**Background**

Many owners of small and middle-sized pools with flat floors still vacuum by hand. They want a cordless robotic pool cleaner that they drop in, leave alone and lift out again. We are a components maker with our own production lines and toolroom, and this is to be our first finished product in the garden trade. It suits us to make most of it ourselves and to buy only standard items.

**Goals**

- Clean a flat floor of up to 80 m² on one charge, in water up to 2 m deep.
- Run for 1.7 hours, and recharge within 4 hours.
- Loosen settled dirt as well as suck it up. Hold back grit of 0.2 mm and larger.
- Hold 1.2 litres, or 0.5 kg, of wet debris.
- Sink by itself and land the right way up.
- Turn back at walls unaided, and not keep to one track.
- Stop by itself when it is out of the water.
- Let the owner empty it, and free it of hair, without tools.

**Constraints**

- Volume: 150,000 a year.
- Cost: a product for the lower middle of the market. Cost matters in every choice, but leaks and returns would cost us more.
- Size: within 460 mm long, 320 mm wide and 250 mm high, handle included.
- Mass: at most 4.5 kg dry.
- Lifting: it is pulled out full of water, with 200 N on the handle. It must also take a pool-pole hook with a 30 mm throat and up to 20 mm thick.
- Environment: chlorinated water up to 30 °C, sand, and sun on the pool's edge.
- Electrical parts: protected to IP68 at the full depth.

---

**What pushes it along**

The first question is how the machine moves. Driven wheels need grip, and a machine under water has little weight. I expect about 7 N submerged. On slimy tile, at a friction of about 0.26, that gives 1.8 N of pull. The water that has passed the filter must leave anyway, so I let it push.

A 46 mm impeller with a pitch of 26 mm at 3,600 rpm would move 145 l/min without slip, and I count on 110. The 38 mm outlet keeps about 950 mm² open between its guard bars, so the jet leaves at 1.9 m/s and pushes with 1.83 kg/s × 1.9 m/s = 3.5 N. For wheels to pull as hard on slime, I would need about 0.75 kg more steel, and an estimated 3.8 kg machine would then break the 4.5 kg limit. The jet wins, and all four wheels run free. Wheels and roller take about 1.3 N and the water's drag the rest, which I estimate balances at 0.3 m/s.

It must also go backwards. One pump with a swinging nozzle saves a motor and a shaft seal, but needs something to swing and latch the nozzle. I take two pumps that face opposite ways and run one at a time. A flap closes the idle outlet, so the running pump draws through the filter.

Each 12 V motor gives 0.055 N·m at 3,600 rpm, or 21 W. Moving 1.83 l/s against 0.03 bar takes 5.5 W, so even a poor impeller will do. At 30 W in, an 11.1 V, 5 Ah pack lasts 55.5 / 30 = 1.85 h.

**One dry box in a flooded hull**

Sealing the whole body would mean a long joint and far more ballast. I flood the hull and put everything electrical into one pod of flame-retardant PC-ABS, 86 × 97 mm in plan without its flange. No cable leaves it. A magnet in the knob works a Hall switch through the wall, and so does one in a small vane on the roof, which leans while the machine travels and stands up when it stops at a wall. Two electrodes let the motors run only under water.

Two motors in line would need about 109 mm, and the pod has 91 mm inside. Side by side they would fit, but each jet would push off centre. So they lie one above the other, 40 mm apart, with the battery below. An aluminium plate between each motor's face and the pod spreads its 9 W of loss over the water-cooled wall. The cover squeezes a 3 mm silicone cord to 2.35 mm. At 2 m, a 3 mm wall 97 mm wide sees roughly 0.4 × 0.02 × (97/3)² = 8 MPa, which is easy for PC-ABS that yields at about 50 MPa. The spinning shaft seals are the real risk.

The pod could sit on top of the basket. But a basket reaching 106 mm above the floor, a 120 mm pod, the roof and a 40 mm handle come to over 265 mm, against 250. So the basket goes in front and the pod behind, and the upper jet blows forward through a channel over the basket.

The pod displaces about 1 litre, roughly its own weight. Two steel bars, 130 × 20 × 25 mm and 1.02 kg together, sink the machine. They lie dry in welded pockets of the hull's floor. Foam floats under the roof turn it upright.

**Loosening the dirt, with no third motor**

A motor for the roller would need another sealed shaft and a cable out of the pod. Instead a 40 mm ground wheel turns the roller through gears of 15, 40, 40 and 18 teeth. The gear case swings about the roller's axis, and a spring puts 3.3 N on the wheel. At a friction of 0.4 that gives 3.3 × 0.4 × 20 = 26 N·mm, and about 29 at the roller after losses. I estimate that it needs 16. On slime it has 19, which is thin.

The roller is 165 mm long, and its fins reach 1 mm below the tyres. Three meshes turn it against the ground wheel, so when the machine runs nose first it sweeps toward the suction slot. Run tail first, it throws dirt ahead of itself and away from the slot. That saves a clutch but stays open: unless tests show that the next run nose first picks this dirt up, a one-way clutch must stop the roller on the way back.

**Not repeating the last run**

The front wheels steer 5° each way between fixed stops, which gives arcs of 260 / tan 5° = 3 m radius. A wire spring drags on the right wheel's bush with 16 N·mm and pushes on a peg of the hull, 11 mm from the axle. The peg's 1.45 N, 18 mm from the kingpin, and the tyre's 0.34 N at 28 mm make 36 N·mm. I put the friction at up to 20. Each reversal therefore swings the wheels to the other stop, and the heading keeps turning.

**Making 150,000 a year**

Nearly every shape is injection moulded, mostly with walls of 2 to 2.5 mm and about 0.7° of draft. The hull is ABS, with slides for the wheel wells. Shell, lid and handle are ASA, because they lie in the sun. Wheels are PP with TPE tyres moulded on. Their acetal bushes run on 8 mm stainless axles with 0.2 mm of play for sand. A hub cap of glass-filled PP is moulded round the head of each wheel's axle, with a wing 28 mm long to turn it by. Gears are acetal, the inlet and drain flaps silicone, the outlet flaps ABS. Straps, heat plates and track rod are blanked, ballast is sawn from bar, and filter cloths are die-cut. Motors, pack, seals, magnets, inserts and screws are bought.

**Putting it together and taking it apart**

Ballast and roller drive go into the hull first, and the roller clips in from below. The pod is built on the bench. Its three leads have enough slack to lift the cover 70 mm and reach the plugs. It is leak-tested through an 8 mm port, then screwed down. The shell comes on with handle and floats fitted, held by six screws from below. The jet ducts are pushed in through the shell and screwed to the pod. Wheels, basket and lid follow.

The owner opens two latches to lift out the basket, unclips the roller with a pull of about 18 N, and unscrews the wheels by the wings of their hub caps. With a plain socket head, hair on an axle would call for a hex key. I count on 500 N·mm from a hand. Even if one wheel bore all the 3.7 N that the ground wheel leaves, it would drag on its axle with only 3.7 × 0.3 × 4 mm = 4.4 N·mm, too little to unscrew it. Jammed with sand, it would still bring only 3.7 × 0.4 × 47.5 mm = 70 N·mm. The battery is a workshop job: ducts out, shell off, eight cover screws, and then both motors out, because they lie above it.

**Check against the brief**

- Size: met, 414 × 284 × 223 mm over bumpers, wheels and handle.
- Mass: met by estimate at 3.8 kg; to be weighed.
- Running time: to be tested. It is 1.85 h by calculation with a new pack, before the board's own draw and the surge at each start. An aged pack will fall short once it has lost 8 %. I must ask the client whether 1.7 h holds for an aged pack too; if so, the pack must grow.
- Recharge: met by calculation. 5 Ah at 1.8 A is 2.8 h, plus 45 minutes at the end, so 3.5 h.
- Floor of 80 m²: to be tested. 0.3 m/s × 0.165 m × 6,120 s sweeps 300 m², nearly four times over, but the path is unplanned.
- Depth and IP68: to be tested, above all the shaft seals.
- Loosening dirt: to be tested. On slime the roller has 19 N·mm against the 16 that I estimate it needs, and it sweeps toward the slot only when the machine runs nose first.
- Chlorinated water at 30 °C, sand and sun: to be tested. I estimate the running motor about 30 K above the water. How warm the pack gets is to be worked out, as the board stops the motors at 55 °C and charges only up to 45 °C. The outer parts of ABS, PP and acetal, such as hull, wheels, vane and lid latches, lie in the sun too, and need UV-stabilised grades.
- Grit of 0.2 mm: missed in part. All water that leaves the basket passes 180 micron mesh with fleece behind it. But gaps in the hull let in an estimated 17 % of the flow past the slot, and that water reaches the pump unfiltered. Before release the gaps must be closed or screened to hold back 0.2 mm; what that costs the steering, the draining and the escape of air on sinking is to be tested.
- Debris: 1.4 litres, met. The basket's strength with 0.5 kg is to be tested. A fully clogged top filter bows its frame up against the lid; if that opens its edge, the frame needs stiffer ribs.
- 200 N on the handle: at most about 28 MPa in the grip, against some 45 for ASA. A hook at one end puts about 160 N on one screw, whose thread holds π × 3.5 × 7 mm × 20 MPa = 1,500 N. Both are fine. The roof between them is to be tested.
- Pole hook: met. The grip is about 21 mm wide, for a throat of 30 mm, with 26 mm free beneath it, for a hook 20 mm thick.
- Sinking and landing upright: to be tested.
- Turning at walls and changing track: to be tested. The steering depends on low friction in sandy water.
- Stopping out of the water: provided by the electrodes; to be tested.
- Emptying without tools: met. Hair without tools: met at the roller and the four wheels, missed at the ground wheel, which is screwed on. Before release it must be made to come off by hand. Its shaft reaches 5.5 mm into it and the hull leaves about 1 mm beside it, so it needs over 4 mm more room, toward a screw boss of the roller's hood. That room, and a fastening without a screw, are still to be worked out. Hair can also reach the impellers through the hull's gaps, and they lie behind screwed-on ducts; closing the gaps must keep it out. Whether the fastenings of all five wheels last in sand is to be tested. The model still has the open gaps in the hull, and the screwed-on ground wheel with too little room beside it.
- Volume: the processes suit 150,000 a year; cavities and cycle times are still to be planned.
- Cost: not costed. The second pump is the item to watch.
- Buying only standard items: not shown. Suppliers must confirm the pack's size and the motors' 5 mm stainless shafts with M4 thread as stock items.

One more weak spot: the ground wheel carries 3.3 N of about 7 N, so the rear wheels touch the floor lightly. Their load with each jet running must be worked out before release; if they lift, ballast must move toward the tail.

design.py (build123d, millimetres) builds the pieces and their assembly, and ends with product, the parts list, where each made piece names the folder of its shop programs. Its other words: bodies: what moves as one, the first standing still; joins: how the copies of a body hold; joints: a tree, each at 0 in the pose drawn; after: joints that move first; holds_by: the pair that keeps a setting, or hand, or load; stops: copies that meet at the end of a range; loops: pins that close a linkage; couples: gears, screws, belts and cables; rolls: how it runs on the floor; springs: their two ends; cables: drawn only; order: each copy with the way it comes from, and how far; show: about six seconds of the product at work; comes_out: pulls right out; along: threaded on before the wire is fixed; limbs: a latch, tab or flap that bends as part of its piece; yearly: how many are made in a year; spec: the ratings, loads, sizes and flows of such a product; drives: what moves each axis; tools: tool points with their payload. Part 1 of 3:

FILE: design.py
"""Cordless pool cleaner with a bottom roller. x across, y toward the rear (teal) wheels, z up."""

from functools import cache
from math import acos, asin, atan2, comb, cos, degrees, hypot, pi, radians, sin, sqrt, tan

from build123d import *


CUT, KEEP = Mode.SUBTRACT, Mode.INTERSECT
SIDES = (1, -1)
WALL, THIN, DRAFT, PLAY = 2.5, 2.0, 0.7, 0.3

# Thread-forming screws: size, pilot, clearance hole, boss
TINY, SMALL, LARGE, STOUT = (2.2, 1.8, 2.5, 4.8), (2.9, 2.3, 3.2, 6.2), (3.5, 2.8, 3.9, 7.4), (4.2, 3.5, 4.6, 8)
PILOT, CLEAR, BOSS = 1, 2, 3
# Heat-set insert M5, 7.1 over its knurl: its hole, its length, the hole's depth, its boss
INSERT_D, INSERT_L, INSERT_HOLE, INSERT_BOSS = 6.4, 7, 8.2, 12.8

# Skin. Control waterlines from the flat face to the seam: z, nose, tail, bow of the nose, bow of the tail, corner, half waist, flare over the wheels
BELLY, SEAM, ROOF, NOSE, TAIL, BOW, STERN, WAIST = 9, 68, 183, -203, 204, 18, 16, 123.5
SEAM_LINE = (SEAM, NOSE, TAIL, BOW, STERN, 27, WAIST, 13)
HULL = ((BELLY, -128, 125, 2, 2, 12, 104, 2), (9.5, -150, 151, 2, 2, 16, 118, 8), (14, -174, 164, 2, 4, 22, 121.5, 13),
        (40, -202, 199, 17, 10, 26, 122.5, 13), SEAM_LINE)
SHELL = ((ROOF, -45, 152, 6, 6, 24, 72, 0), (182, -100, 186, 10, 10, 36, 108, 0), (168, -138, 197, 18, 14, 42, 120, -2),
         (135, -191, 201, 23, 16, 42, 121, -2),
         (105, -202, 203, 21, 16, 34, 122, 8), SEAM_LINE)  # the roof
LAP, LAP_H = 1.25, 2.5  # lap joint: thickness of the shell's skirt, height of the hull's lip

# Wheels
FRONT_Y, REAR_Y, FRONT_R, REAR_R = -130, 130, 47.5, 46
FRONT_X, REAR_X, JOURNAL_D, JOURNAL_L = 113, 116, 8, 12  # shoulder of the stub axles, and their journal
FRONT_WHEEL, REAR_WHEEL = (FRONT_R, 1.5, 40.5), (REAR_R, -4.5, 38)  # radius, inner edge, radius of the dish's bead
TREAD_END, WHEEL_FACE, DISH_FLOOR, TYRE_T = 22.5, 26, 16, 4
TREAD_RIBS, GROOVE_W, GROOVE_H = 48, 2.2, 1.2
CAP_R, CAP_PLAY, BUSH_D, BUSH_TAPER, BUSH_FLANGE, FLANGE_R, END_PLAY = 18, 1, 11, 0.1, 1.5, 8, 0.15
BUSH_KEY, BUSH_KEY_PLAY = (2, 0.7, 4), 0.1  # the key by which a wheel turns its bush: width, height, length
HEAD_D, HEAD_H, THREAD_D, THREAD_PITCH, THREAD_L, KEY_AF, KEY_DEPTH = 13, 3.5, 5, 0.8, 7, 4, 2.5  # stub axle
WELL_X, WELL_FLARE = 108.5, 135
WELLS = ((FRONT_Y, FRONT_R, 52, 56), (REAR_Y, REAR_R, 49.5, 52))  # y, z, radius at the wall and at the lip
ARCH_LIP, ARCH_PROUD, ARCH_FOOT = 3, 1, 20  # raised lip round each arch: width, height, where it ends on the hull

# Steering. A wire spring drags on the acetal bush of the right front wheel and pushes on a peg of the hull,
# so each reversal swings the wheels to their other stop
KINGPIN_X, TRAIL, ARM_L, ARM_T, STEER, NOSE_D = 97, 3, 19, 3.5, 5, 11.5
KINGPIN_Y, KINGPIN_Z = FRONT_Y - TRAIL, FRONT_R - JOURNAL_L / 2
ROD_T, ROD_W, ROD_PIN, ROD_PIN_H = 1.52, 11, 5.5, 3.5
DRAG_SEAT, DRAG_GROOVE, DRAG_WIRE, DRAG_BEND, DRAG_FORK, DRAG_LEG = 6.9, 1, 0.7, 2, 3.6, 16  # the drum's radius; half gap and reach of the legs
DRAG_PEG, DRAG_ARM, DRAG_REACH, DRAG_ROOM = 3, 11, 3.4, 7  # the peg's tip and the spokes beside it, from the axle's shoulder

# Underside
RIB_X, RIB_W = (-62, -31, 0, 31, 62), 1.8
SCOOP_ROOF = ((-78, 6), (-94, 12), (-113, 16), (-135, 17.5), (-156, 21.5), (-176, 32), (-194, 46), (-212, 62))  # y, z on the centre line
SCOOP_DROP = ((0, 0), (35, 0.2), (62, 0.9), (82, 2.8), (95, 7.5), (106, 16))  # x, and how much lower the roof lies there
SCOOP_RIB = ((-86, 9.4), (-112, 9.6), (-134, 11.5), (-147, 15.5), (-156, 23))
FUNNEL = ((61, -80.5), (69, -63), (78, -43), (85, -21), (88, 5))
FLOOR_Z, FLOOR_X, FLOOR_Y = 16.5, 95, 52
FUNNEL_ROOF, FUNNEL_RIB = ((-42, 11), (-12, 17), (24, FLOOR_Z)), ((-41, 11.6), (-10, 11.2), (6, 13.2), (17, 19))
TROUGH_LIP = ((12, 16.5), (17.5, 18.4), (21.5, 21.4))  # the funnel's roof rolls up into the roller's trough
TAIL_ROOF, TAIL_RIB = ((133, FLOOR_Z), (160, 21), (186, 33)), ((138, 11.5), (154, 15.5), (168, 25))
GUARD_RIB = ((108, 17), [(114, 11.3), (122, 9.6)], (140, 9.8), [(155, 14), (166, 24)])  # beside the ground wheel
PANEL = (60, 83, 133, 1.2)  # raised field of the rear floor: half width, from, to, height
SLOT, SLOT_TOP = ((60.5, -80), (73, -52)), 24
DRAIN_X, DRAIN_Y, DRAIN_R, DRAIN_T = 65, (-194, -156), 8, 2.2
DRAIN_ARC = ((-200, 51.5), (-176, 32.2), (-150, 19.5))
DRAIN_PEGS, DRAIN_PAD = [(x, -188.5) for x in (-45, -15, 15, 45)], 48.5
PEG_D, PEG_BARB = 3, 4.4
VENTS = [(s * 99, -73) for s in SIDES]
WEEPS = [(s * 100, y) for s in SIDES for y in (-12, 8, 23)] + [(100, 46)]
# Screws of the shell: x, y, foot and top of the well
CASE_SCREWS = [(s * x, y, low, top) for s in SIDES for x, y, low, top in ((88, -178, 24, 83), (94, 171, 18, 140), (45, 184, 26, 135))]
FRONT_WELL, REAR_WELL, FRONT_PILOT, REAR_PILOT = 9, 12.4, 25, 27  # the pilots end a wall's thickness under the shell's skin
BUMPER_R, BUMPER_Z, TAB_T = 5, 66.5, 3
PLINTH_X, PLINTH_W, PLINTH_H = 98, 14, 1  # raised seat of the front bumper: half length, width, height
FRONT_BUMPER = (WAIST**2 / (2 * BOW), 12.1, (-8, 0, 8), 8, PLINTH_H)  # radius in plan, half angle, angles of the tabs, their width, its seat
REAR_BUMPER, REAR_BUMPER_AT = (WAIST**2 / (2 * STERN), 1.9, (-1, 1), 6, -0.2), 7.6

# Roller. Its thin fins reach 1 mm below the tyres, so the floor bends them as they wipe it.
ROLLER_Y, ROLLER_Z, WIPE, SLEEVE_R, ROLLER_TURN = 48, 24, 1, 11, -17
ROLLER_R = ROLLER_Z + WIPE
FIN_ROWS, FIN_SETS, FIN_LONG, FIN_SHORT, FIN_GAP, FIN_T = 4, 5, 21, 9, 1.5, 1.2
ROLLER_L = FIN_SETS * (FIN_LONG + FIN_SHORT + 2 * FIN_GAP)
TROUGH_X, TROUGH_R = 86, ROLLER_R + 2

# The roller comes out from below: its right end unclips and swings down, and its left end slides off the gear's hexagon
CORE_AF, CORE_BORE, DRIVE_AF, DRIVE_L, ROLLER_TILT = 16, 12, 6.5, 9, 14
PLUG_FLANGE, PLUG_L, THRUST_RING, THROAT = 1.7, 12, 3.5, -1.3  # from the core's end
DRIVE_X, CLIP_X = -ROLLER_L / 2 - THRUST_RING - PLAY, ROLLER_L / 2 + PLUG_FLANGE + PLAY
CLIP_T, CLIP_W, CLIP_TOP, CLIP_ARM, CLIP_BARB, CLIP_PIN = 4.5, 8, 4.8, 1.4, 0.85, 6

# Roller drive. The ground wheel's grip gives the roller 29 N mm on wet tile and 19 on slime
MODULE, TEETH, GEAR_W, BACKLASH = 1, (18, 40, 40, 15), 5, 0.15
IDLER_Z, GROUND_R, GROUND_W, GROUND_X, GROUND_RIBS = 35.5, 20, 9, -93, 40
CENTRES = [MODULE * (a + b) / 2 for a, b in zip(TEETH, TEETH[1:])]
IDLER_Y = ROLLER_Y + sqrt(CENTRES[0] ** 2 - (IDLER_Z - ROLLER_Z) ** 2)
GROUND_Y = IDLER_Y + CENTRES[1] + sqrt(CENTRES[2] ** 2 - (IDLER_Z - GROUND_R) ** 2)
AXLES = [(ROLLER_Y, ROLLER_Z), (IDLER_Y, IDLER_Z), (IDLER_Y + CENTRES[1], IDLER_Z), (GROUND_Y, GROUND_R)]
CASE_X, CASE_WALL, CASE_H, CASE_ROOM, SHAFT_D, SHAFT_FLATS, SHAFT_END = -102.5, 1.5, 7, 2, 7, 5.4, -87.5
GEAR_X, COVER_X = CASE_X + CASE_WALL + 0.25, CASE_X + CASE_H
GEAR_SCREWS, GEAR_PIN, GEAR_JOURNAL, SEAT_D, TRUNNION_D = [(58.5, 16), (94.5, 55), (138, 44)], 3, 11, 15, 5
SWING = (-1.5, 3.5)
IDLER_TOP = MODULE * (TEETH[2] / 2 + 1) + CASE_ROOM  # radius of the case round an idler
HOOD_Z, STOP_Z = (ROLLER_Z + (AXLES[2][0] - ROLLER_Y) * sin(radians(a)) + (IDLER_Z - ROLLER_Z) * cos(radians(a)) + s * IDLER_TOP
                  for a, s in zip(SWING[::-1], SIDES))
SPRING_AT, SPRING_D, SPRING_WIRE, SPRING_COILS, SPRING_FREE = (CASE_X + CASE_H / 2, 148, 36), 6, 0.6, 18, 34
PIT = (-103.8, -82, 33, 160)  # room of the gear case: x from, x to, y from, y to
HOOD_EARS, EAR_Z, HOOD_WELL = [(-95, 25), (-74, 132), (74, 82)], 27, (99, 30)
DRIVE_COVER, DRIVE_SCREW = (-105.5, -88, 57, 114), (-91, 92)

# Ballast sinks the sealed pod and gives the wheels their grip; floats under the roof turn it upright.
# Each steel bar lies dry in a pocket of the hull, under a lid that is welded on
BALLAST, BALLAST_Y, BALLAST_Z, BALLAST_TONGUE = (130, 20, 25), (4, 112), 22, 1.5
POCKET_TOP, POCKET_PLAY = BALLAST_Z + BALLAST[2] + BALLAST_TONGUE, 0.5  # play a side at the mouth
FLOAT, FLOAT_AT, FLOAT_PITCH = (36, 106, 22), (80, 75, 149), 56

# Pod and pumps
POD_Y, POD_W, POD_L, POD_R, POD_WALL, POD_DRAFT, POD_RIM = 105, 86, 97, 8, 3, 0.6, 10.5
POD_FOOT, POD_FLANGE, POD_TOP, GASKET_D, GASKET_GAP = 52, 156, 169, 3, 2.35
POD_FEET = [(s * 61, y) for s in SIDES for y in (86, 136)]
POD_SCREWS = [(s * x, POD_Y + t * y) for s in SIDES for t in SIDES for x, y in ((POD_W / 2 + 7, 28), (22, POD_L / 2 + 7))]
GUIDE_X, GUIDE_D, GUIDE_TIP = POD_W / 2 + 6.5, 4, 160  # two pins of the shell find the pod's cover before knob, port and lamp meet their holes
RELIEF_AT, RELIEF_D = (-30, 110), 8  # port for the leak test; its plug blows out at about 0.6 bar if a cell vents
DECK = POD_TOP + POD_WALL
# The motors' faces; z along the jet, y up
PUMPS = (Plane((0, 61.6, 143), x_dir=(1, 0, 0), z_dir=(0, -1, 0)), Plane((0, 148, 103), x_dir=(-1, 0, 0), z_dir=(0, 1, 0)))
MOTOR_D, MOTOR_L, MOTOR_PILOT, MOTOR_SCREW, MOTOR_SHAFT, MOTOR_FLAT, MOTOR_END = 35.8, 50, 13, 12.5, 5, 4.4, 30  # size 545: two M3 holes 25 apart
HEAT_W, HEAT_NEAR, HEAT_FAR, HEAT_R, HEAT_T = 68, 16, 30, 3, 1.52  # heat plate between motor and wall: width, reach each way from the shaft
SEAL_AT, SEAL_D, SEAL_W, SEAL_LEAD, RING_GROOVE = 4.7, 15, 6, 0.8, 0.8  # shaft seal 5 x 15 x 6, lead-in as in DIN 3760; O-rings 3 x 1 under the screws
SCREW_PAD, MOTOR_SCREW_L = SEAL_AT + SEAL_W + SEAL_LEAD, 16
HUB_D, HUB_FROM, HUB_TO = 12, 12.5, 24.5
BLADES, BLADE_R, BLADE_PITCH, BLADE_WRAP, BLADE_T, BLADE_AT = 4, 23, 26, 72, 1.8, 17.4
DUCT_AT, DUCT_L, DUCT_R, DUCT_POST, DUCT_EAR, JET_R = 16, 34.5, 26.5, 31, 10, 19
DUCT_SKIRT = 5  # it reaches the shell, while the flap stays behind the bumpers
FLAP_PIN, FLAP_NECK, FLAP_SWING = (23.5, 2.7), 10, 70  # the pin: above the axis, beyond the duct's end
PACK, PACK_R, PACK_PLAY, PAD_T, PAD_GAP = (75, 66, 24), 6, 0.7, 3, 2  # three 21700 cells with protection board and sleeve; foam below and above
BATTERY_Z = POD_FOOT + POD_WALL + PAD_GAP
STRAP_X, STRAP_PITCH, STRAP_W, STRAP_T, STRAP_Z = 27, 76, 8, 1.21, BATTERY_Z + PACK[2] + PAD_GAP
BOARD, BOARD_Z = (72, 78, 1.6), 164
BOARD_SCREWS = [(s * 31.5, POD_Y + t * 34.5) for s in SIDES for t in SIDES]
SOCKETS, SOCKET_WAYS, SOCKET_PITCH = [(-29, 100), (29, 114), (29, 88)], (3, 2, 2), 3.96  # JST VH: battery with its thermistor, front motor, rear motor
KNOB_AT, KNOB_R, KNOB_POST, KNOB_MAGNET, KNOB_TAB, KNOB_TURN = (0, 100), 15, 6, 9.3, 19.5, 90
# The vane swings on the roof, clear of the pumps' suction; its magnet hangs in a blind well, over a Hall switch
VANE_AT, VANE_W, VANE_H, VANE_HUB, VANE_LEAN, VANE_MAGNET = (0, 134, 187), 44, 36, 20, 50, 9
VANE_WELL, VANE_FLOOR, VANE_PIN_L = (10, 26), 174, 26
PORT_AT, PORT_D, TETHER, LAMP_AT, LAMP_D = (-19, 73), 14, 23, (19, 73), 5
CONTACTS, CONTACT_D = [(PORT_AT[0] + s * 3.2, PORT_AT[1]) for s in SIDES] + [(s * 25, 128) for s in SIDES], 2
POT_D, POT_H, RECEPTACLE_D, RECEPTACLE_HOLE = 5, 2.5, 2.9, 3  # each pin is potted in a well under the cover, and slides into a receptacle of the board

# Top of the shell, lid, handle
CHANNEL_Z, CHANNEL_X, CHANNEL_R, CHANNEL_LEAN, BULKHEAD = 113, 42, 30, 8, 11
HATCH, HATCH_R, LEDGE = (96, -146, -6), 16, 4
HINGE_X, HINGE_Y, HINGE_Z, HINGE_R, HINGE_W, HINGE_PIN, LID_OPEN = 58, -153, 156.3, 3.5, 4, 3, 211.8
LATCH_X, LATCH_W, LATCH_T, LATCH_SCREW, LATCH_Z, LATCH_FOOT, LATCH_PRESS = 60, 12, 2, -29, 170, 150, 5
HANDLE_Y, HANDLE_L, HANDLE_W, HANDLE_H, HANDLE_GRIP, HANDLE_SCREW = 35, 136, 24, 40, 14, 56
AIR_VENTS, AIR_VENT_D = [(0, 20.5), (0, 60)], 6  # they let the air out as the body floods, before and behind the handle's ribs
# The shell's sprue is cut off inside the handle's foot
STUMP_AT, STUMP_D, STUMP_TOP = (HANDLE_SCREW - 4, HANDLE_Y + 6), 4.5, VANE_AT[2] + HINGE_R

# Basket
BASKET_Y, BASKET_W, BASKET_L, BASKET_H, BASKET_R, BASKET_DRAFT = -76, 178, 126, 80, 10, 1
WINDOW_Z, WINDOW_H, MESH_T, FRAME_Z, FLEECE_T = 42, 54, 0.3, 76, 1.5  # behind each mesh lies fleece, so all water passes both
TOP_MESH_IN, TOP_FLEECE_OUT = 0.5, 0.6  # from the frame's edge
BASKET_EAR, FRAME_CREST = 26, THIN - 0.5  # half width of an ear at its root; height of the crest of the frame's barbs
FRAME_LIP, FRAME_GAP = 1.5, 0.15  # the frame's lip reaches over the rim and holds the walls against the suction: thickness, play
FRAME_TOP = BASKET_H + PLAY + FRAME_LIP
SIDE_WINDOWS, END_WINDOWS = (4, 37, 33), (3, 33, 29)  # number, pitch, width
INLET_PEGS, INLET_FLAP, INLET_T = [(x, -89) for x in (-51, -17, 17, 51)], (154, -93, -46), 1.2
INLET_PLATE, INLET_PILLOW = (-82, 2), 1  # the stiff plate that bridges the slot: where it begins, and what it adds above and below
KEY_AT, KEY_D, KEY_H = (50, -30), 7, 10  # a post of the hull; turned round, the basket stands on it and the lid stays open


# ---------------------------------------------------------------- features that many pieces share

def lean(height, draft=DRAFT):
    return abs(height) * tan(radians(draft))


def pin(d, z0, z1, at=(0, 0), draft=DRAFT):
    """A boss or a core pin: d across at z0, and narrower by its draft toward z1."""
    plane = Plane((*at, z0), z_dir=(0, 0, 1 if z1 > z0 else -1))
    if draft:
        return Solid.make_cone(d / 2, d / 2 - lean(z1 - z0, draft), abs(z1 - z0), plane)
    return Solid.make_cylinder(d / 2, abs(z1 - z0), plane)


def boss(d, z0, z1, at=(0, 0)):
    """A boss that grows from z0 and is d across at its tip, z1."""
    return pin(d + 2 * lean(z1 - z0), z0, z1, at)


def pad(sketch, z0, z1, draft=DRAFT):
    """A sketch extruded from z0 to z1, and narrower by its draft toward z1."""
    with BuildPart() as solid:
        for face in sketch.faces():
            face = Pos(0, 0, z0) * face
            extrude(face if face.normal_at().Z * (z1 - z0) > 0 else -face, abs(z1 - z0), taper=draft)
    return solid.part


def block(x0, x1, y0, y1, z0, z1, r=0, draft=DRAFT):
    """A rib or pocket with round corners: of the given size at z0, and narrower toward z1."""
    with BuildSketch() as plan:
        with Locations(((x0 + x1) / 2, (y0 + y1) / 2)):
            RectangleRounded(abs(x1 - x0), abs(y1 - y0), r) if r else Rectangle(abs(x1 - x0), abs(y1 - y0))
    return pad(plan.sketch, z0, z1, draft)


def outline(*corners):
    """A closed sketch. A corner is a point; a list of two points is an arc through the first to the second, a longer list a spline."""
    with BuildSketch() as sketch:
        with BuildLine():
            here = corners[0]
            for step in (*corners[1:], corners[0]):
                if isinstance(step, list):
                    ThreePointArc(here, *step) if len(step) == 2 else Spline(here, *step)
                    here = step[-1]
                elif step != here:
                    Line(here, step)
                    here = step
        make_face()
    return sketch.sketch


def turned(*corners):
    """An outline of (radius, z) revolved about z."""
    with BuildPart() as solid:
        revolve((Plane.XZ * outline(*corners)).faces(), Axis.Z)
    return solid.part


def dome(r, z, top):
    """The middle of a spherical arc from (r, z) to (0, top)."""
    ball = (r * r + (top - z) ** 2) / (2 * (top - z))
    half = asin(r / ball) / 2
    return ball * sin(half), top - ball + ball * cos(half)


def across(sketch, x0, x1):
    """A side view (y, z) extruded across the product."""
    return Plane.YZ * pad(sketch, x0, x1, 0)


def fin(sketch, x, thick, z0, z1):
    """A plate with the given side view (y, z): thick at z0, and thinner by its draft toward z1."""
    with BuildPart() as plate:
        add(across(sketch, x - thick, x + thick))
        add(block(x - thick / 2, x + thick / 2, -300, 300, z0, z1), mode=KEEP)
    return plate.part


def hexagon(flats):
    with BuildSketch() as sketch:
        RegularPolygon(flats / 2, 6, major_radius=False)
    return sketch.sketch


def stadium(length, width):
    with BuildSketch() as sketch:
        SlotOverall(length, width)
    return sketch.sketch


def barbed_peg(at, z0, z1):
    """A rubber peg that is pulled through a wall whose far face lies at z1."""
    way = 1 if z1 > z0 else -1
    return Pos(*at) * turned((0, z0), (PEG_D / 2, z0), (PEG_D / 2, z1), (PEG_BARB / 2, z1), (PEG_BARB / 2, z1 + way * 0.5), (1, z1 + way * 2.8),
                             (0, z1 + way * 2.8))


# ---------------------------------------------------------------- the skin

def waterline(z, nose, tail, bow, stern, corner, waist, flare):
    """Control points of the right half of a waterline, from nose to tail."""
    def end(y, bulge, way):
        return [(0, y), (0.09 * waist, y), *((f * waist, y + way * bulge * f * f) for f in (0.27, 0.54, 0.8)),
                (waist - 0.1 * way * flare, y + way * (bulge + 0.15 * corner))]

    y0, y1 = nose + bow + corner, tail - stern - corner
    fore, aft = min(1, -y0 / 120), min(1, y1 / 120)
    side = [(0.55, y0), (1, (y0 - 80 * fore) / 2), (1, -80 * fore), (0.15, -64 * fore), (0, -45 * fore), (0, 0),
            (0, 38 * aft), (0.15, 59 * aft), (1, 76 * aft), (1, (y1 + 76 * aft) / 2), (1, y1)]
    return [Vector(x, y, z) for x, y in end(nose, bow, 1) + [(waist + f * flare, y) for f, y in side] + end(tail, stern, -1)[::-1]]


def skin_section(rows, t, inset):
    """The closed section at t, from 0 at the flat face to 1 at the seam, moved inward by inset."""
    def blend(t):
        n = len(rows) - 1
        return [sum((p * (comb(n, i) * t**i * (1 - t) ** (n - i)) for i, p in enumerate(column)), Vector())
                for column in zip(*(waterline(*r) for r in rows))]

    points, before, after, up = blend(t), blend(t - 0.01), blend(t + 0.01), 1 if rows[0][0] < SEAM else -1
    last, moved = len(points) - 1, []
    for i, p in enumerate(points):
        k = 0 if i < 2 else last if i > last - 2 else i
        along = Vector(1 if k == 0 else -1, 0, 0) if k in (0, last) else (points[i + 1] - p).normalized() + (p - points[i - 1]).normalized()
        normal = (after[k] - before[k]).cross(along).normalized() * up
        normal = Vector(0, 0, up) if t == 0 else Vector(normal.X, normal.Y, 0).normalized() if t == 1 else normal
        moved.append(p + normal * inset)
    knots = [0] * 3 + list(range(last - 1)) + [last - 2] * 3
    return Wire([Edge.make_bspline(half, knots, 3) for half in (moved, [Vector(-p.X, p.Y, p.Z) for p in reversed(moved)])])


@cache
def skin(rows, inset=0.0):
    """The outer form of hull or shell as one solid; with an inset, the room inside that much wall."""
    return Solid.make_loft([skin_section(rows, k / 10, inset) for k in range(11)])


def seam_plate(inset, z0, z1):
    return Solid.extrude(Pos(0, 0, z0 - SEAM) * Face(skin_section(HULL, 1, inset)), (0, 0, z1 - z0))


@cache
def wheel_wells(grow=0.0):
    """The four pockets in which the wheels stand."""
    def arch(x, y, z, r):
        foot = r + lean(z, 2)
        return (Plane.YZ.offset(x) * outline((y - foot, 0), (y - r, z), [(y, z + r), (y + r, z)], (y + foot, 0))).face()

    wells = []
    for y, z, inner, outer in WELLS:
        with BuildPart() as well:
            loft([arch(x, y, z, inner + grow + (outer - inner) * (x - WELL_X) / (WELL_FLARE - WELL_X)) for x in (100, 190)], ruled=True)
            split(bisect_by=Plane((WELL_X - grow, 0, BELLY), z_dir=(1, 0, -lean(1))))
        wells += [well.part, Rot(0, 0, 180) * Pos(0, -2 * y) * well.part]
    return wells


def arch_lips(rows):
    """The raised lips of the four arches, before the wells are cut; on the hull they run down the legs beside the waist."""
    lips = []
    for y, z, _, r in WELLS:
        r, waist = r + ARCH_LIP, -1 if y > 0 else 1
        side = outline((y - r, ARCH_FOOT), (y - r, z), [(y, z + r), (y + r, z)], (y + r, ARCH_FOOT))
        if rows is HULL:
            side = outline((y + 20 * waist, ARCH_FOOT), (y + 20 * waist, z + 40), (y + 0.6 * r * waist, z + 0.8 * r),
                           [(y + 0.8 * r * waist, z + 0.6 * r), (y + r * waist, z)], (y + r * waist, ARCH_FOOT))
        left = Plane.YZ * pad(side, -WELL_X, -WELL_FLARE - 10, 1)
        for prism in (left.mirror(Plane.YZ), left):
            with BuildPart() as lip:
                add(prism)
                add(skin(rows, -ARCH_PROUD), mode=KEEP)
            lips += lip.solids()
    return lips


def plinth(side):
    """The front bumper's raised seat: the part of it below (-1) or above (1) the seam."""
    r, edge = FRONT_BUMPER[0] + PLINTH_H, BUMPER_Z + side * PLINTH_W / 2
    run = abs(edge - SEAM)
    ends = [[(s * (PLINTH_X - 0.35 * run), SEAM + side * 0.67 * run), (s * x, z)] for s, x, z in ((1, PLINTH_X - run, edge), (-1, PLINTH_X, SEAM))]
    with BuildPart() as seat:
        add(Pos(0, NOSE + FRONT_BUMPER[0]) * turned((r - 4, SEAM), (r, SEAM), (r - lean(run, 1.5), edge + side), (r - 4, edge + side)))
        add(Plane.XZ * pad(outline((PLINTH_X, SEAM), ends[0], (run - PLINTH_X, edge), ends[1]), -NOSE - 25, -NOSE + 5, 0), mode=KEEP)
    return seat.part


def belly_ribs(crest, places=RIB_X):
    """Ribs that hang in a recess, with the given crest (y, z)."""
    y0, y1 = crest[0][0], crest[-1][0] if isinstance(crest[-1], tuple) else crest[-1][-1][0]
    rib = fin(outline(*crest, (y1, 34), (y0, 34)), 0, RIB_W + 2 * lean(25), 34, 5)
    return [Pos(x, 0) * rib for x in places]


def scoop(grow=0.0):
    """The shallow dish that leads from the nose to the slot."""
    def section(y, z):
        roof = [(s * (x + grow / 2), z - drop) for s, half in ((-1, SCOOP_DROP[:0:-1]), (1, SCOOP_DROP)) for x, drop in half]
        return (Plane.XZ.offset(-y) * outline(roof[0], roof[1:], (roof[-1][0], z - 45), (roof[0][0], z - 45))).face()

    with BuildPart() as dish:
        loft([section(y, z + grow * (1.2 if y < DRAIN_Y[1] else 1.04)) for y, z in SCOOP_ROOF])
        if not grow:
            add(belly_ribs((SCOOP_RIB[0], list(SCOOP_RIB[1:]))), mode=CUT)
    return dish.part


def floor_recess(grow=0.0):
    """The funnel behind the slot and the rear floor: one recess between the two skids."""
    def plan(out):
        edge, wide, step = [(x + out, y - out * (y == FUNNEL[0][1])) for x, y in FUNNEL], FLOOR_X + out, FLOOR_Y - out
        left = [(-x, y) for x, y in edge[::-1]]
        return outline(edge[0], edge[1:], (edge[-1][0], step), (wide, step), (wide, 200), (-wide, 200), (-wide, GROUND_Y - out),
                       (left[0][0], GROUND_Y - out), left[0], left[1:]).face()

    lift = lambda points: [(y, z + grow) for y, z in points]
    funnel, lip, tail, back = lift(FUNNEL_ROOF), lift(TROUGH_LIP), lift(TAIL_ROOF), ROLLER_Y + TROUGH_R
    side = outline((-95, 0), *lift([(-95, 15), (SLOT[1][1] - 1, 15)]), funnel[0], funnel[1:], *lift([(back - 9, FLOOR_Z), (back - 2, 20.5)]),
                   lift([(back + 1, 17.6), (back + 6, FLOOR_Z)]), tail[0], tail[1:], (tail[-1][0], 0))
    with BuildPart() as recess:
        loft([Pos(0, 0, z) * plan(grow - (z - BELLY) * lean(1, 2)) for z in (-1, 40)], ruled=True)
        add(across(side, -120, 120), mode=KEEP)
        add(across(outline((lip[0][0], 0), lip[0], lip[1:], (lip[-1][0], 0)), 0.5 - TROUGH_X - grow, TROUGH_X - 0.5 + grow))
        add(block(-PANEL[0] - 1 + grow, PANEL[0] + 1 - grow, PANEL[1] + grow, PANEL[2] - grow - 0.5, 22 + grow, FLOOR_Z - PANEL[3] + grow, draft=5),
            mode=CUT)
        if not grow:
            add(belly_ribs((FUNNEL_RIB[0], list(FUNNEL_RIB[1:]))), mode=CUT)
            add(belly_ribs(((back - 3, 17), [(back + 2, 13), (back + 10, TAIL_RIB[0][1])], TAIL_RIB[0], list(TAIL_RIB[1:])), RIB_X[::4]), mode=CUT)
            add(belly_ribs(((back - 3, 17), [(back + 5, 12.6), (back + 14, 16)]), RIB_X[1:4]), mode=CUT)
            add(belly_ribs(GUARD_RIB, [PIT[1] + 0.4]), mode=CUT)
            add(belly_ribs(((127, 16), [(131, 12.5), TAIL_RIB[0]], list(TAIL_RIB[1:])), RIB_X[1:4]), mode=CUT)
    return recess.part


def under_drain_arc(lift, edge=0.0):
    """All that lies below the drain flap's face, lifted so far, inside its outline grown by edge."""
    arc = [(y, z + lift) for y, z in DRAIN_ARC]
    with BuildPart() as solid:
        add(across(outline(arc[0], arc[1:], (arc[-1][0], 0), (arc[0][0], 0)), -80, 80))
        add(block(-DRAIN_X - edge, DRAIN_X + edge, DRAIN_Y[0] - edge, DRAIN_Y[1] + edge, -1, 70, DRAIN_R + edge, 0), mode=KEEP)
    return solid.part


@cache
def hull_form(inset=0.0):
    """The hull as one solid, with its recesses."""
    with BuildPart() as form:
        add(skin(HULL, inset))
        add(scoop(inset), mode=CUT)
        add(floor_recess(inset), mode=CUT)
        add(under_drain_arc(DRAIN_T + 1.2 * inset, inset), mode=CUT)
        add(wheel_wells(inset), mode=CUT)
    return form.part


def jet_channel(grow=0.0):
    """The channel along the top, through which the front pump blows."""
    r, low, flat, a = CHANNEL_R + grow, CHANNEL_Z - grow, CHANNEL_X - CHANNEL_R, radians(CHANNEL_LEAN)
    side = [(flat, low), (flat + r * sin(pi / 4), low + r - r * cos(pi / 4)), (flat + r * cos(a), low + r - r * sin(a))]
    top = (side[2][0] + 70 * sin(a), side[2][1] + 70 * cos(a))
    left = [(-x, z) for x, z in (top, *side[::-1])]
    with BuildPart() as channel:
        extrude((Plane.XZ.offset(-30) * outline(side[0], side[1:], top, left[0], left[1], left[2:])).face(), 300, dir=(0, -1, 0))
        split(bisect_by=Plane((0, BULKHEAD + grow, CHANNEL_Z), z_dir=(0, -1, lean(1))))
    return channel.part


@cache
def shell_form(inset=0.0):
    """Shell and lid as one solid."""
    with BuildPart() as form:
        add(skin(SHELL, inset))
        add(jet_channel(inset), mode=CUT)
    return form.part


def hatch(grow=0.0, rear=0.0):
    """The lid's outline, as a prism that widens upward."""
    grow += lean(ROOF + 7 - 150)
    return block(-HATCH[0] - grow, HATCH[0] + grow, HATCH[1] - grow, HATCH[2] + grow - rear, ROOF + 7, 95, HATCH_R + grow)


# ---------------------------------------------------------------- hull, shell, lid

def slot_outline(grow=0.0):
    (front_x, front_y), (rear_x, rear_y) = SLOT
    with BuildSketch() as slot:
        Polygon(*[(s * (x + 1.5 * grow), y) for s, x, y in ((1, front_x, front_y - grow), (1, rear_x, rear_y + grow), (-1, rear_x, rear_y + grow),
                (-1, front_x, front_y - grow))], align=None)
        fillet(slot.vertices(), 1.5 + abs(grow))
    return slot.sketch


def bumper_places():
    """Where the bumpers lie: each about the centre of its arc, its middle on +x."""
    rear = [Pos(0, TAIL - REAR_BUMPER[0], BUMPER_Z) * Rot(0, 0, 90 + s * REAR_BUMPER_AT) for s in SIDES]
    return [(Pos(0, NOSE + FRONT_BUMPER[0], BUMPER_Z) * Rot(0, 0, -90), FRONT_BUMPER), *((place, REAR_BUMPER) for place in rear)]


def bumper_notches():
    return [place * Rot(0, 0, a) * block(r - 6, r + 2, -w / 2 - 0.2, w / 2 + 0.2, 6, -TAB_T / 2, draft=0)
            for place, (r, _, tabs, w, _) in bumper_places() for a in tabs]


def vent_holes():
    """They let the air out of the skids, and the last water."""
    vent = turned((0, BELLY - 1), (3.1, BELLY - 1), (3, BELLY + 1.5), (1.6, BELLY + 2.5), (1.6, BELLY + 6), (0, BELLY + 6))
    return [Pos(*at) * vent for at in VENTS] + [pin(2.4, BELLY - 1, BELLY + 4, at, 0) for at in WEEPS]


def gusseted(d, z0, z1, at, rib_top, reach=4):
    """A boss with four ribs at its foot."""
    x, y, r = *at, d / 2 + reach
    return [boss(d, z0, z1, at), block(x - r, x + r, y - 0.9, y + 0.9, z0, rib_top), block(x - 0.9, x + 0.9, y - r, y + r, z0, rib_top)]


def screw_wells(grow=0.0):
    """The recesses of the screws that go in from below."""
    return [pin((REAR_WELL if y > 0 else FRONT_WELL) + grow, low, top - WALL + grow / 2, (x, y), 0.6)
            for x, y, low, top in CASE_SCREWS] + [pin(9 + grow, BELLY - 1, ROLLER_Z - WALL + grow / 2, HOOD_WELL)]


def screw_towers():
    return [pin((REAR_WELL if y > 0 else FRONT_WELL) + 2 * THIN + 0.4, low, top, (x, y), 0.6) for x, y, low, top in CASE_SCREWS]


def clip_pocket(grow, z0, z1):
    """The room of the roller's clip, in hull and hood."""
    return block(CLIP_X, CLIP_X + CLIP_T + 0.6 + grow, ROLLER_Y - CLIP_W - 0.35 - grow, ROLLER_Y + CLIP_W + 0.35 + grow, z0, z1)


def case_seats(play):
    """The two seats in which the gear case swings, half in the hull and half in the hood."""
    return [Plane.YZ * pin(d + play, x0, x1, AXLES[0], 0) for d, x0, x1 in ((SEAT_D, -TROUGH_X - 6, 2 - TROUGH_X), (TRUNNION_D, PIT[0] - 4, CASE_X))]


def hull_openings(grow=0.0):
    """Slot and roller opening, which widen downward."""
    return [pad(slot_outline(grow), BELLY + 2, SLOT_TOP + (not grow), 1), clip_pocket(grow, BELLY - 1, ROLLER_Z + (not grow)),
            block(-TROUGH_X - grow, TROUGH_X + grow, ROLLER_Y - TROUGH_R - grow, ROLLER_Y + TROUGH_R + grow, BELLY + 1, ROLLER_Z + (not grow),
                  draft=0.5)]


def steering_window(side, x0, x1):
    """The knuckle's nose passes the wall here; the window's ends are the steering stops."""
    swing = (WELL_X + 0.5 - KINGPIN_X) * tan(radians(STEER)) + 0.04
    return across(Pos(FRONT_Y, FRONT_R) * stadium(NOSE_D + 2 * swing, NOSE_D + 1), side * x0, side * x1)


def ballast_block(grow, z0, z1, y=0, draft=DRAFT):
    """The mouth of a ballast pocket, grown by so much, from z0 to z1."""
    x, half = (v / 2 + POCKET_PLAY + grow for v in BALLAST[:2])
    return block(-x, x, y - half, y + half, z0, z1, max(grow, 0) + 0.3, draft)


def hull_fittings():  # all that stands on the hull's floor
    low, inside = BELLY + 1.5, BASKET_W / 2 - lean(BASKET_H, BASKET_DRAFT) + 0.8
    end = BASKET_L / 2 + inside - BASKET_W / 2
    with BuildPart() as fittings:
        add([block(-TROUGH_X - WALL, TROUGH_X + WALL, ROLLER_Y - TROUGH_R - WALL, ROLLER_Y + TROUGH_R + WALL, low, ROLLER_Z, 1),  # the hood's seat
             block(PIT[0] - 3, PIT[1] + WALL, PIT[2] - WALL, PIT[3] + WALL, low, ROLLER_Z, 3)])
        add([block(PIT[0] - 0.7, -TROUGH_X - WALL, PIT[2], PIT[3], ROLLER_Z, low, 1),
             block(PIT[0] + 1, PIT[1], ROLLER_Y + TROUGH_R + WALL, PIT[3] - 0.5, ROLLER_Z, low, 1)], mode=CUT)
        add([pad(slot_outline(WALL), low, SLOT_TOP), clip_pocket(WALL, low, ROLLER_Z), pin(13, low, ROLLER_Z, HOOD_WELL),
             boss(TINY[BOSS], low, 20, DRIVE_SCREW), *screw_towers()])
        add([part for at in POD_FEET for part in gusseted(STOUT[BOSS] - 0.6, FLOOR_Z + 1, POD_FOOT, at, 40, 3.5)]
            + [boss(SMALL[BOSS], low, EAR_Z, at) for at in HOOD_EARS])
        for y in BALLAST_Y:
            add(ballast_block(THIN - 0.3, POCKET_TOP, low, y, -DRAFT))
            add(ballast_block(0, POCKET_TOP, low, y), mode=CUT)
            add([block(s * 45 - 0.9, s * 45 + 0.9, y - BALLAST[1] / 2 - 1, y + BALLAST[1] / 2 + 1, low, BALLAST_Z) for s in SIDES])
        add(boss(KEY_D, low, SLOT_TOP + KEY_H, KEY_AT))
        add([pin(7, DRAIN_PAD, DRAIN_PAD - 8, at, -DRAFT) for at in DRAIN_PEGS] + [pin(10.5, low, BELLY + 4.5, at, 12) for at in VENTS])
        for s in SIDES:
            add([boss(INSERT_BOSS - 0.6, low, KINGPIN_Z, (s * KINGPIN_X, KINGPIN_Y)),
                 block(s * (KINGPIN_X + 4), s * (WELL_X - 1), KINGPIN_Y - 1.2, KINGPIN_Y + 1.2, low, KINGPIN_Z - 2)])
            add([block(s * 81, s * 83, BASKET_Y - 50, BASKET_Y + 50, low, SLOT_TOP)]  # the basket's rail and guides
                + [block(s * inside, s * (inside + 7), y - 1.1, y + 1.1, low, 40) for y in (BASKET_Y - 35, BASKET_Y + 35)]
                + [block(s * 77 - 1.1, s * 77 + 1.1, BASKET_Y + t * end, BASKET_Y + t * (end + 4.5), low, 38) for t in SIDES])
    return fittings.solids()


def hull_holes():
    windows = [block(PIT[0] + 0.3, COVER_X + 2, DRIVE_COVER[2] + 11, 114, 0, 20, draft=0.5),
               block(PIT[0] + 0.3, PIT[1] - 0.7, 112, PIT[3] - 1, 0, ROLLER_Z, draft=0.5)]  # gear case and ground wheel
    drains = [block(x - 12, x + 12, DRAIN_Y[0] + 11, DRAIN_Y[1] - 5, 15, 55, 3) for x in (-42, -14, 14, 42)]
    axles = [Plane.YZ * pin(INSERT_D, s * REAR_X, s * (REAR_X - INSERT_HOLE), (REAR_Y, REAR_R), 0)
             for s in SIDES] + [steering_window(s, WELL_X - 3, WELL_X + 3) for s in SIDES]
    axles += case_seats(0.2) + [pin(INSERT_D, KINGPIN_Z, BELLY + 5, (s * KINGPIN_X, KINGPIN_Y), 0.5) for s in SIDES]
    screws = [pin(LARGE[CLEAR], top - WALL - 1, top + 1, (x, y), 0)
              for x, y, _, top in CASE_SCREWS] + [pin(SMALL[CLEAR], ROLLER_Z - 4, ROLLER_Z + 1, HOOD_WELL, 0)]
    screws += [pin(STOUT[PILOT] + 0.05, POD_FOOT, FLOOR_Z + THIN, at, 0.5) for at in POD_FEET] + [pin(TINY[PILOT], BELLY - 1, 17, DRIVE_SCREW, 0.5)]
    screws += [pin(KEY_D - 3.2, SLOT_TOP + KEY_H, FLOOR_Z + 1, KEY_AT)]
    screws += [pin(SMALL[PILOT], EAR_Z, BELLY + 3 if at[0] < -TROUGH_X else FLOOR_Z + THIN, at, 0.5) for at in HOOD_EARS]
    drains += [pin(PEG_D + 0.2, DRAIN_PAD + 1, DRAIN_PAD - 10, at, 0) for at in DRAIN_PEGS]
    return hull_openings() + screw_wells() + bumper_notches() + vent_holes() + windows + drains + axles + screws


def axle_boss():  # from the wall of a rear well
    reach = REAR_X - WELL_X
    with BuildPart() as post:
        with PolarLocations(0, 3, 30, 180):
            add(block(-30, 30, -1, 1, -0.5, reach))
        add(turned((0, -0.5), (28, -0.5), (28, 1.5), (INSERT_BOSS / 2 + 2, reach - 1), (0, reach - 1)), mode=KEEP)
        add(pin(INSERT_BOSS + 0.4, -0.5, reach, draft=1))
    return post.part


def make_hull():
    with BuildPart() as room:
        add(hull_form(WALL))
        add(hull_fittings(), mode=CUT)
    with BuildPart() as fenders:
        add(wheel_wells(WALL))
        add(wheel_wells(), mode=CUT)
        add(skin(SHELL, WALL + 0.15), mode=KEEP)
    with BuildPart() as lip:
        add(seam_plate(LAP + 0.2, SEAM, SEAM + LAP_H))
        add([seam_plate(WALL - 0.1, SEAM - 1, SEAM + 5), *wheel_wells(WALL + 2)], mode=CUT)
    with BuildPart() as towers:
        add(screw_towers())
        split(bisect_by=Plane.XY.offset(SEAM))
    stubs = [Plane((s * WELL_X, REAR_Y, REAR_R), x_dir=(0, s, 0), z_dir=(s, 0, 0)) * axle_boss() for s in SIDES]
    stubs += [Plane.YZ * boss(DRAG_PEG, WELL_X, FRONT_X + DRAG_REACH, (FRONT_Y, FRONT_R + DRAG_ARM))]
    with BuildPart() as lips:
        add(arch_lips(HULL))
        add(wheel_wells(), mode=CUT)
    with BuildPart() as hull:
        add([hull_form(), plinth(-1), *lips.solids()])
        add(room.solids(), mode=CUT)
        add([*fenders.solids(), *lip.solids(), *towers.solids(), *stubs])
        add(hull_holes(), mode=CUT)
    return hull.part


def duct_hole(pump):
    """The shell's opening for a duct's tube, its two screw channels and its flap's hinge."""
    with BuildSketch() as end:
        Circle(DUCT_R + 0.4)
        SlotCenterToCenter(2 * DUCT_POST, DUCT_EAR + 0.8)
        with Locations((0, FLAP_PIN[0])):
            RectangleRounded(FLAP_NECK + 8, 8.4, 1)
    return pump * pad(end.sketch, DUCT_AT + 26, DUCT_AT + DUCT_L + DUCT_SKIRT + 3, 0)


def hinge_eye(y_foot, z_foot):
    """Side view of a lug round the lid's pin, which stands on a foot from y_foot[0] to y_foot[1]."""
    r = HINGE_R
    return outline((y_foot[0], z_foot), (y_foot[1], z_foot), (HINGE_Y + r, HINGE_Z + 0.1),
                   [(HINGE_Y, HINGE_Z + r), (HINGE_Y - 0.87 * r, HINGE_Z + 0.5 * r)])


def float_screws():
    return [(s * FLOAT_AT[0], FLOAT_AT[1] + t * FLOAT_PITCH / 2) for s in SIDES for t in SIDES]


def vane_well(grow, z0, z1):
    (x, y, _), (w, l) = VANE_AT, VANE_WELL
    return block(x - w / 2 - grow, x + w / 2 + grow, y - l / 2 - grow, y + l / 2 + grow, z0, z1, 1 + grow)


def guide_pin():
    r = GUIDE_D / 2
    return turned((0, GUIDE_TIP), (r - 1.1, GUIDE_TIP), (r - lean(POD_TOP - GUIDE_TIP - 2, 0.5), GUIDE_TIP + 2),
                  (r + lean(ROOF - POD_TOP, 0.5), ROOF), (0, ROOF))


def shell_holes():
    roof = [(2 * KNOB_R + 2 * PLAY, KNOB_AT), (PORT_D + 2 * THIN + 2 * PLAY, PORT_AT), (LAMP_D + 2 * PLAY, LAMP_AT),
            (PEG_D + 0.2, (PORT_AT[0] - TETHER, PORT_AT[1]))]
    roof += [(LARGE[CLEAR], (s * HANDLE_SCREW, HANDLE_Y)) for s in SIDES] + [(AIR_VENT_D, at) for at in AIR_VENTS]
    controls = [pin(d, DECK, ROOF + 1, at, 0.5 * (d > 2 * KNOB_R)) for d, at in roof]
    controls += [pin(d + 2.6, ROOF - WALL - 0.5, ROOF - WALL + 1, at, 45) for d, at in roof[1:3]]  # lead-ins
    controls += [vane_well(0, ROOF + 1, VANE_FLOOR), Plane.YZ * pin(HINGE_PIN - 0.04, -VANE_PIN_L / 2 - 1, VANE_PIN_L / 2 + 1, VANE_AT[1:], 0)]
    screws = [pin(LARGE[PILOT] + 0.1, top, top + (REAR_PILOT if y > 0 else FRONT_PILOT), (x, y), 0.5) for x, y, _, top in CASE_SCREWS]
    screws += [pin(LARGE[PILOT] + 0.1, FLOAT_AT[2], ROOF - WALL - 1.2, at, 0.5) for at in float_screws()]
    hinges = [Plane.YZ * pin(HINGE_PIN - 0.04, s * HINGE_X - 7, s * HINGE_X + 7, (HINGE_Y, HINGE_Z), 0) for s in SIDES]
    jets = [duct_hole(pump) for pump in PUMPS]
    return controls + screws + hinges + jets + [seam_plate(LAP, SEAM - 1, SEAM + LAP_H + PLAY), hatch(-LEDGE), *wheel_wells()]

def make_shell():
    fork = HINGE_W / 2 + PLAY + 1.5
    with BuildPart() as ledge:
        add(hatch(WALL))
        add(shell_form(2 * WALL + 0.2), mode=CUT)
    with BuildPart() as rebate:
        add(hatch())
        add(shell_form(WALL + 0.2), mode=CUT)
    with BuildPart() as fittings:
        add([boss(LARGE[BOSS] - 0.4, ROOF if y > 0 else 125, top, (x, y)) for x, y, _, top in CASE_SCREWS])
        add([block(x - 1, x + 1, y - 14, y - 2, 125, top + 2) for x, y, _, top in CASE_SCREWS if y < 0])
        add([part for at in float_screws() for part in gusseted(LARGE[BOSS] - 0.6, ROOF, FLOAT_AT[2] + 0.3, at, FLOAT_AT[2] + FLOAT[2] + 0.3)])
        add([pin(2 * KNOB_R + 4.4, ROOF, DECK + THIN + 0.5, KNOB_AT), vane_well(1.7, ROOF, DECK + 0.5)])
        add([Pos(s * GUIDE_X, POD_Y) * guide_pin() for s in SIDES])
        add([block(-WAIST, WAIST, HANDLE_Y + s * 6.6, HANDLE_Y + s * 8.4, ROOF, ROOF - 10) for s in SIDES])  # they carry the handle
    with BuildPart() as room:
        add(shell_form(WALL))
        add([*ledge.solids(), *fittings.solids()], mode=CUT)
    forks = [fin(hinge_eye((HINGE_Y - 13, HINGE_Y + HINGE_R + 1), 134), s * HINGE_X + t * fork, 3.3, 134, 165) for s in SIDES for t in SIDES]
    _, y, z = VANE_AT
    eye = outline((y - HINGE_R - 1, ROOF - 1), (y + HINGE_R + 1, ROOF - 1), (y + HINGE_R, z + 0.5), [(y, z + HINGE_R), (y - HINGE_R, z + 0.5)])
    forks += [fin(eye, s * (VANE_HUB / 2 + PLAY + 1.5), 3, ROOF - 1, z + 5) for s in SIDES]
    with BuildPart() as shell:
        add([shell_form(), plinth(1), *arch_lips(SHELL), *forks, boss(STUMP_D, ROOF - 1, STUMP_TOP, STUMP_AT)])
        add([*room.solids(), *rebate.solids()], mode=CUT)
        add(shell_holes(), mode=CUT)
    return shell.part


def make_lid():
    front = HATCH[1] + 1.5
    arm = outline((HINGE_Y, HINGE_Z - HINGE_R), (front, HINGE_Z - HINGE_R + 0.3), (front, 140), (front + 22, 140), (front + 22, HINGE_Z + HINGE_R),
                  (HINGE_Y, HINGE_Z + HINGE_R),
                  [(HINGE_Y - HINGE_R, HINGE_Z), (HINGE_Y, HINGE_Z - HINGE_R)])
    with BuildPart() as lid:
        add(shell_form())
        add(hatch(-0.4, 1.3), mode=KEEP)
        add([fin(arm, s * HINGE_X, HINGE_W + 0.2, 139, 165) for s in SIDES])
        add(shell_form(WALL), mode=CUT)
        add([boss(SMALL[BOSS], ROOF - 1.5, LATCH_Z, (s * LATCH_X, LATCH_SCREW)) for s in SIDES]
            + [block(s * LATCH_X + t * (LATCH_W / 2 + 0.1), s * LATCH_X + t * (LATCH_W / 2 + 1.9), LATCH_SCREW - 5, LATCH_SCREW + 5, ROOF - 1.5,
                     LATCH_Z - THIN) for s in SIDES for t in SIDES])
        add([block(s * 7, s * 8.8, BASKET_Y + t * (BASKET_L / 2 - 3.5), BASKET_Y + t * BASKET_L / 2, CHANNEL_Z - 1, SLOT_TOP + FRAME_TOP + PLAY)
             for s in SIDES for t in SIDES])  # they hold the filter frame and the basket down
        add([hole for s in SIDES for hole in (
            Plane.YZ * pin(HINGE_PIN + 0.2, s * HINGE_X - 3, s * HINGE_X + 3, (HINGE_Y, HINGE_Z), 0),
            pin(SMALL[PILOT], LATCH_Z, ROOF - WALL, (s * LATCH_X, LATCH_SCREW), 0.5),
            block(s * LATCH_X - LATCH_W / 2 - 0.5, s * LATCH_X + LATCH_W / 2 + 0.5, HATCH[2] - LEDGE - 6, 0, ROOF + 1, ROOF - 5, draft=0))], mode=CUT)
    return lid.part


def make_lid_latch():  # a spring with a barb, and a thumb tab that roofs the lid's notch; x and y are the product's y and z
    back, catch, front, r = HATCH[2] - LEDGE - 0.5, ROOF - 2 * WALL - 0.4, LATCH_SCREW + 6, LATCH_T
    mid, bend = (back + front) / 2, LATCH_FOOT + (back - front) / 2
    side = outline((LATCH_SCREW - 5, LATCH_Z), (LATCH_SCREW - 5, LATCH_Z - THIN), (front, LATCH_Z - THIN), (front, bend),
                   [(mid, LATCH_FOOT), (back, bend)], (back, catch - 5), (back + 1.7, catch - 0.8),
                   (back + 1.7, catch), (back, catch), (back, ROOF + 5), (back - 2.6, ROOF + 5), (back - 3, ROOF + 2.3), (back - 6.5, ROOF + 2.1),
                   (back - 6.5, ROOF + 0.7), (back - r, ROOF + 0.7), (back - r, bend), [(mid, LATCH_FOOT + r), (front + r, bend)], (front + r, LATCH_Z))
    with BuildPart() as latch:
        add([pad(side, 0, s * LATCH_W / 2, 0.6) for s in SIDES])
        add(Plane.ZX * pin(SMALL[CLEAR], LATCH_Z - THIN - 1, LATCH_Z + 1, (0, LATCH_SCREW), 0), mode=CUT)
    return latch.part


def handle_body(inset=0.0):
    half, top = HANDLE_L / 2 - 1.1 * inset, HANDLE_H - inset
    with BuildPart() as body:
        with BuildSketch(Plane.XZ):
            Polygon((-half, 0), (half, 0), (half - 0.4 * top, top), (0.4 * top - half, top), align=None)
            fillet(vertices().group_by(Axis.Y)[-1], 20 - inset)
        extrude(amount=HANDLE_W / 2 - inset, both=True, taper=0)
        add(block(-HANDLE_L, HANDLE_L, inset - HANDLE_W / 2, HANDLE_W / 2 - inset, 0, HANDLE_H + 1, draft=3), mode=KEEP)
        fillet([e for e in body.edges() if e.center().Z > 1 and abs(e.center().Y) > 3], 6 - inset)
    return body.part


def hand_hole():
    with BuildSketch(Plane.XZ) as hole:
        Trapezoid(2 * HANDLE_SCREW - 14, HANDLE_H - HANDLE_GRIP, 75, align=(Align.CENTER, Align.MIN))
        fillet(hole.vertices().group_by(Axis.Y)[-1], 12)
    return Plane.XZ * pad(hole.sketch_local, -60, 60, 0)


def make_handle():  # takes the hook of a pool pole
    with BuildPart() as posts:
        add([boss(LARGE[BOSS], HANDLE_H, 0, (s * HANDLE_SCREW, 0)) for s in SIDES]
            + [block(x - 0.8, x + 0.8, -HANDLE_W, HANDLE_W, HANDLE_H, HANDLE_H - HANDLE_GRIP + 0.5) for x in (-30, -10, 10, 30)])
        add([block(s * (HANDLE_SCREW + 2), s * HANDLE_L / 2, -1.1, 1.1, HANDLE_H, 1) for s in SIDES])
        add(handle_body(1.2), mode=KEEP)
    with BuildPart() as handle:
        add(handle_body())
        add([handle_body(WALL), hand_hole()], mode=CUT)
        add(posts.solids())
        add([pin(LARGE[PILOT], 0, 21.5, (s * HANDLE_SCREW, 0), 0.5) for s in SIDES], mode=CUT)
    return handle.part


def bumper(radius, half, tabs, width, seat):
    face = radius - 0.4
    with BuildPart() as strip:
        with BuildSketch(Plane.XZ.rotated((0, 0, -half))):
            add(outline((face - 1, -BUMPER_R), (face, -BUMPER_R), [(face + BUMPER_R, 0), (face, BUMPER_R)], (face - 1, BUMPER_R)))
        revolve(axis=Axis.Z, revolution_arc=2 * half)
        for s in SIDES:
            add(Rot(0, 0, s * half) * Pos(face) * Rot(-s * 90, 0, 0) * Solid.make_sphere(BUMPER_R, angle1=0))
        Cylinder(radius + seat, 4 * BUMPER_R, rotation=(0, 0, 180), mode=CUT)
        for a in tabs:
            add([Rot(0, 0, a) * block(x0, x1, -w / 2, w / 2, -TAB_T / 2, TAB_T / 2, draft=0)
                 for x0, x1, w in ((face - WALL - 1, radius + seat + 0.8, width), (face - WALL - 2.6, face - WALL + 0.1, width + 6))])
    return strip.part


def make_front_bumper():
    return bumper(*FRONT_BUMPER)


def make_rear_bumper():
    return bumper(*REAR_BUMPER)


def make_drain_flap():
    with BuildPart() as pillow:
        add(under_drain_arc(1, -4.5))
        add(under_drain_arc(-1, 1), mode=CUT)
        fillet(pillow.faces().sort_by(SortBy.AREA)[-2:].sort_by(Axis.Z)[0].edges(), 1.4)
    with BuildPart() as flap:
        add(under_drain_arc(DRAIN_T, -0.5))
        add(under_drain_arc(0, 1), mode=CUT)
        add(pillow.part)
        add([barbed_peg(at, DRAIN_PAD - 6.3, DRAIN_PAD) for at in DRAIN_PEGS])
    return flap.part


def make_ballast():
    with BuildPart() as bar:
        with BuildSketch():
            Rectangle(*BALLAST[:2])
        extrude(amount=BALLAST[2])
    return bar.part


def make_ballast_lid():  # its tongue centres it for the weld, and holds the bar down
    with BuildPart() as lid:
        add(ballast_block(-0.1, 0, -BALLAST_TONGUE))
        add(ballast_block(-1.6, -BALLAST_TONGUE, 0), mode=CUT)
        add(ballast_block(THIN - 0.3, 0, THIN))
    return lid.part


def make_float():
    with BuildPart() as foam:
        add(block(-FLOAT[0] / 2, FLOAT[0] / 2, -FLOAT[1] / 2, FLOAT[1] / 2, 0, FLOAT[2], 10, 2))
        fillet(foam.faces().sort_by(Axis.Z)[-1].edges(), 5)
        add([pin(LARGE[BOSS] + 0.8, FLOAT[2], 0, (0, s * FLOAT_PITCH / 2), 1) for s in SIDES], mode=CUT)
    return foam.part


# ---------------------------------------------------------------- wheels and steering; a wheel's z points outward from its stub axle's shoulder

def bush_key(play=0.0):
    """The tapered key behind the bush's drum, or with play its way in the hub."""
    (width, height, length), back = BUSH_KEY, END_PLAY + BUSH_FLANGE + DRAG_GROOVE
    return block(BUSH_D / 2 - 1, BUSH_D / 2 + height + 2 * play, -width / 2 - play, width / 2 + play, back, back + length + 3 * play, draft=3)


def wheel(radius, inner, bead):
    rim, floor = radius - TYRE_T, JOURNAL_L - END_PLAY
    hub, pocket, back = BUSH_D / 2, CAP_R + THIN, END_PLAY + BUSH_FLANGE + DRAG_GROOVE
    with BuildPart() as body:
        add(turned((hub, back), (hub - BUSH_TAPER, floor), (CAP_R, floor),
                   (CAP_R + 0.05, DISH_FLOOR),
                   [(bead - 11, DISH_FLOOR + 2.6), (bead - 2.5, WHEEL_FACE - 0.4)], [(bead - 1.2, WHEEL_FACE), (bead, WHEEL_FACE - 0.6)],
                   (bead + 0.1, TREAD_END), (rim - 0.3, TREAD_END - 2.5), (rim, inner), (rim - THIN, inner), (rim - THIN - 0.3, TREAD_END - 3.3),
                   (bead - 2.4, TREAD_END - 0.3),
                   [(bead - 10.3, DISH_FLOOR + 0.6), (pocket + 0.4, DISH_FLOOR - 1.9)], (pocket + 0.2, floor - THIN), (hub + 2.4, floor - THIN),
                   (hub + 2.2, back)))
        with BuildSketch(Plane.XZ) as web:
            Polygon((hub + 1, DRAG_ROOM), (DRAG_ARM + 5, DRAG_ROOM), (DRAG_ARM + 8, 4), (rim - 1, 4), (rim - 1, TREAD_END - 3), (bead - 2, TREAD_END),
                    (bead - 10.5, DISH_FLOOR + 1.5), (pocket - 1, DISH_FLOOR - 1), (pocket - 1, floor - 1), (hub + 1, floor - 1), align=None)
        spoke = Rot(0, 0, -90) * fin(web.sketch_local, 0, 1.4, TREAD_END + 1, 3)
        with PolarLocations(0, 6):
            add(spoke)
        add(bush_key(BUSH_KEY_PLAY), mode=CUT)
    return body.part


def tyre(radius, inner, bead):
    rim, edge, crown = radius - TYRE_T, WHEEL_FACE - 0.6, (inner + TREAD_END) / 2
    shoulder, slope = (radius - 0.4, TREAD_END), (edge - TREAD_END) / (radius - 0.4 - bead)
    groove = outline((radius - GROOVE_H - 0.3, inner - 1), (radius - GROOVE_H, crown), (shoulder[0] - GROOVE_H, TREAD_END - 0.3),
                     (bead + 1.2, edge - 1.2 * slope - 0.4), (bead + 1.2, edge + 1), (radius + 1, edge + 1), (radius + 1, inner - 1))
    with BuildPart() as tread:
        add(turned((rim, inner), (rim - 0.3, TREAD_END - 2.5), (bead + 0.1, TREAD_END), (bead, edge), (bead + 0.8, edge), shoulder, (radius, crown),
                   (radius - 0.3, inner + 1), (radius - 1.3, inner)))
        with PolarLocations(0, TREAD_RIBS, 180 / TREAD_RIBS):
            add(Plane.XZ * pad(groove, -GROOVE_W / 2, GROOVE_W / 2, 0), mode=CUT)
    return tread.part


def make_front_wheel():
    return wheel(*FRONT_WHEEL)
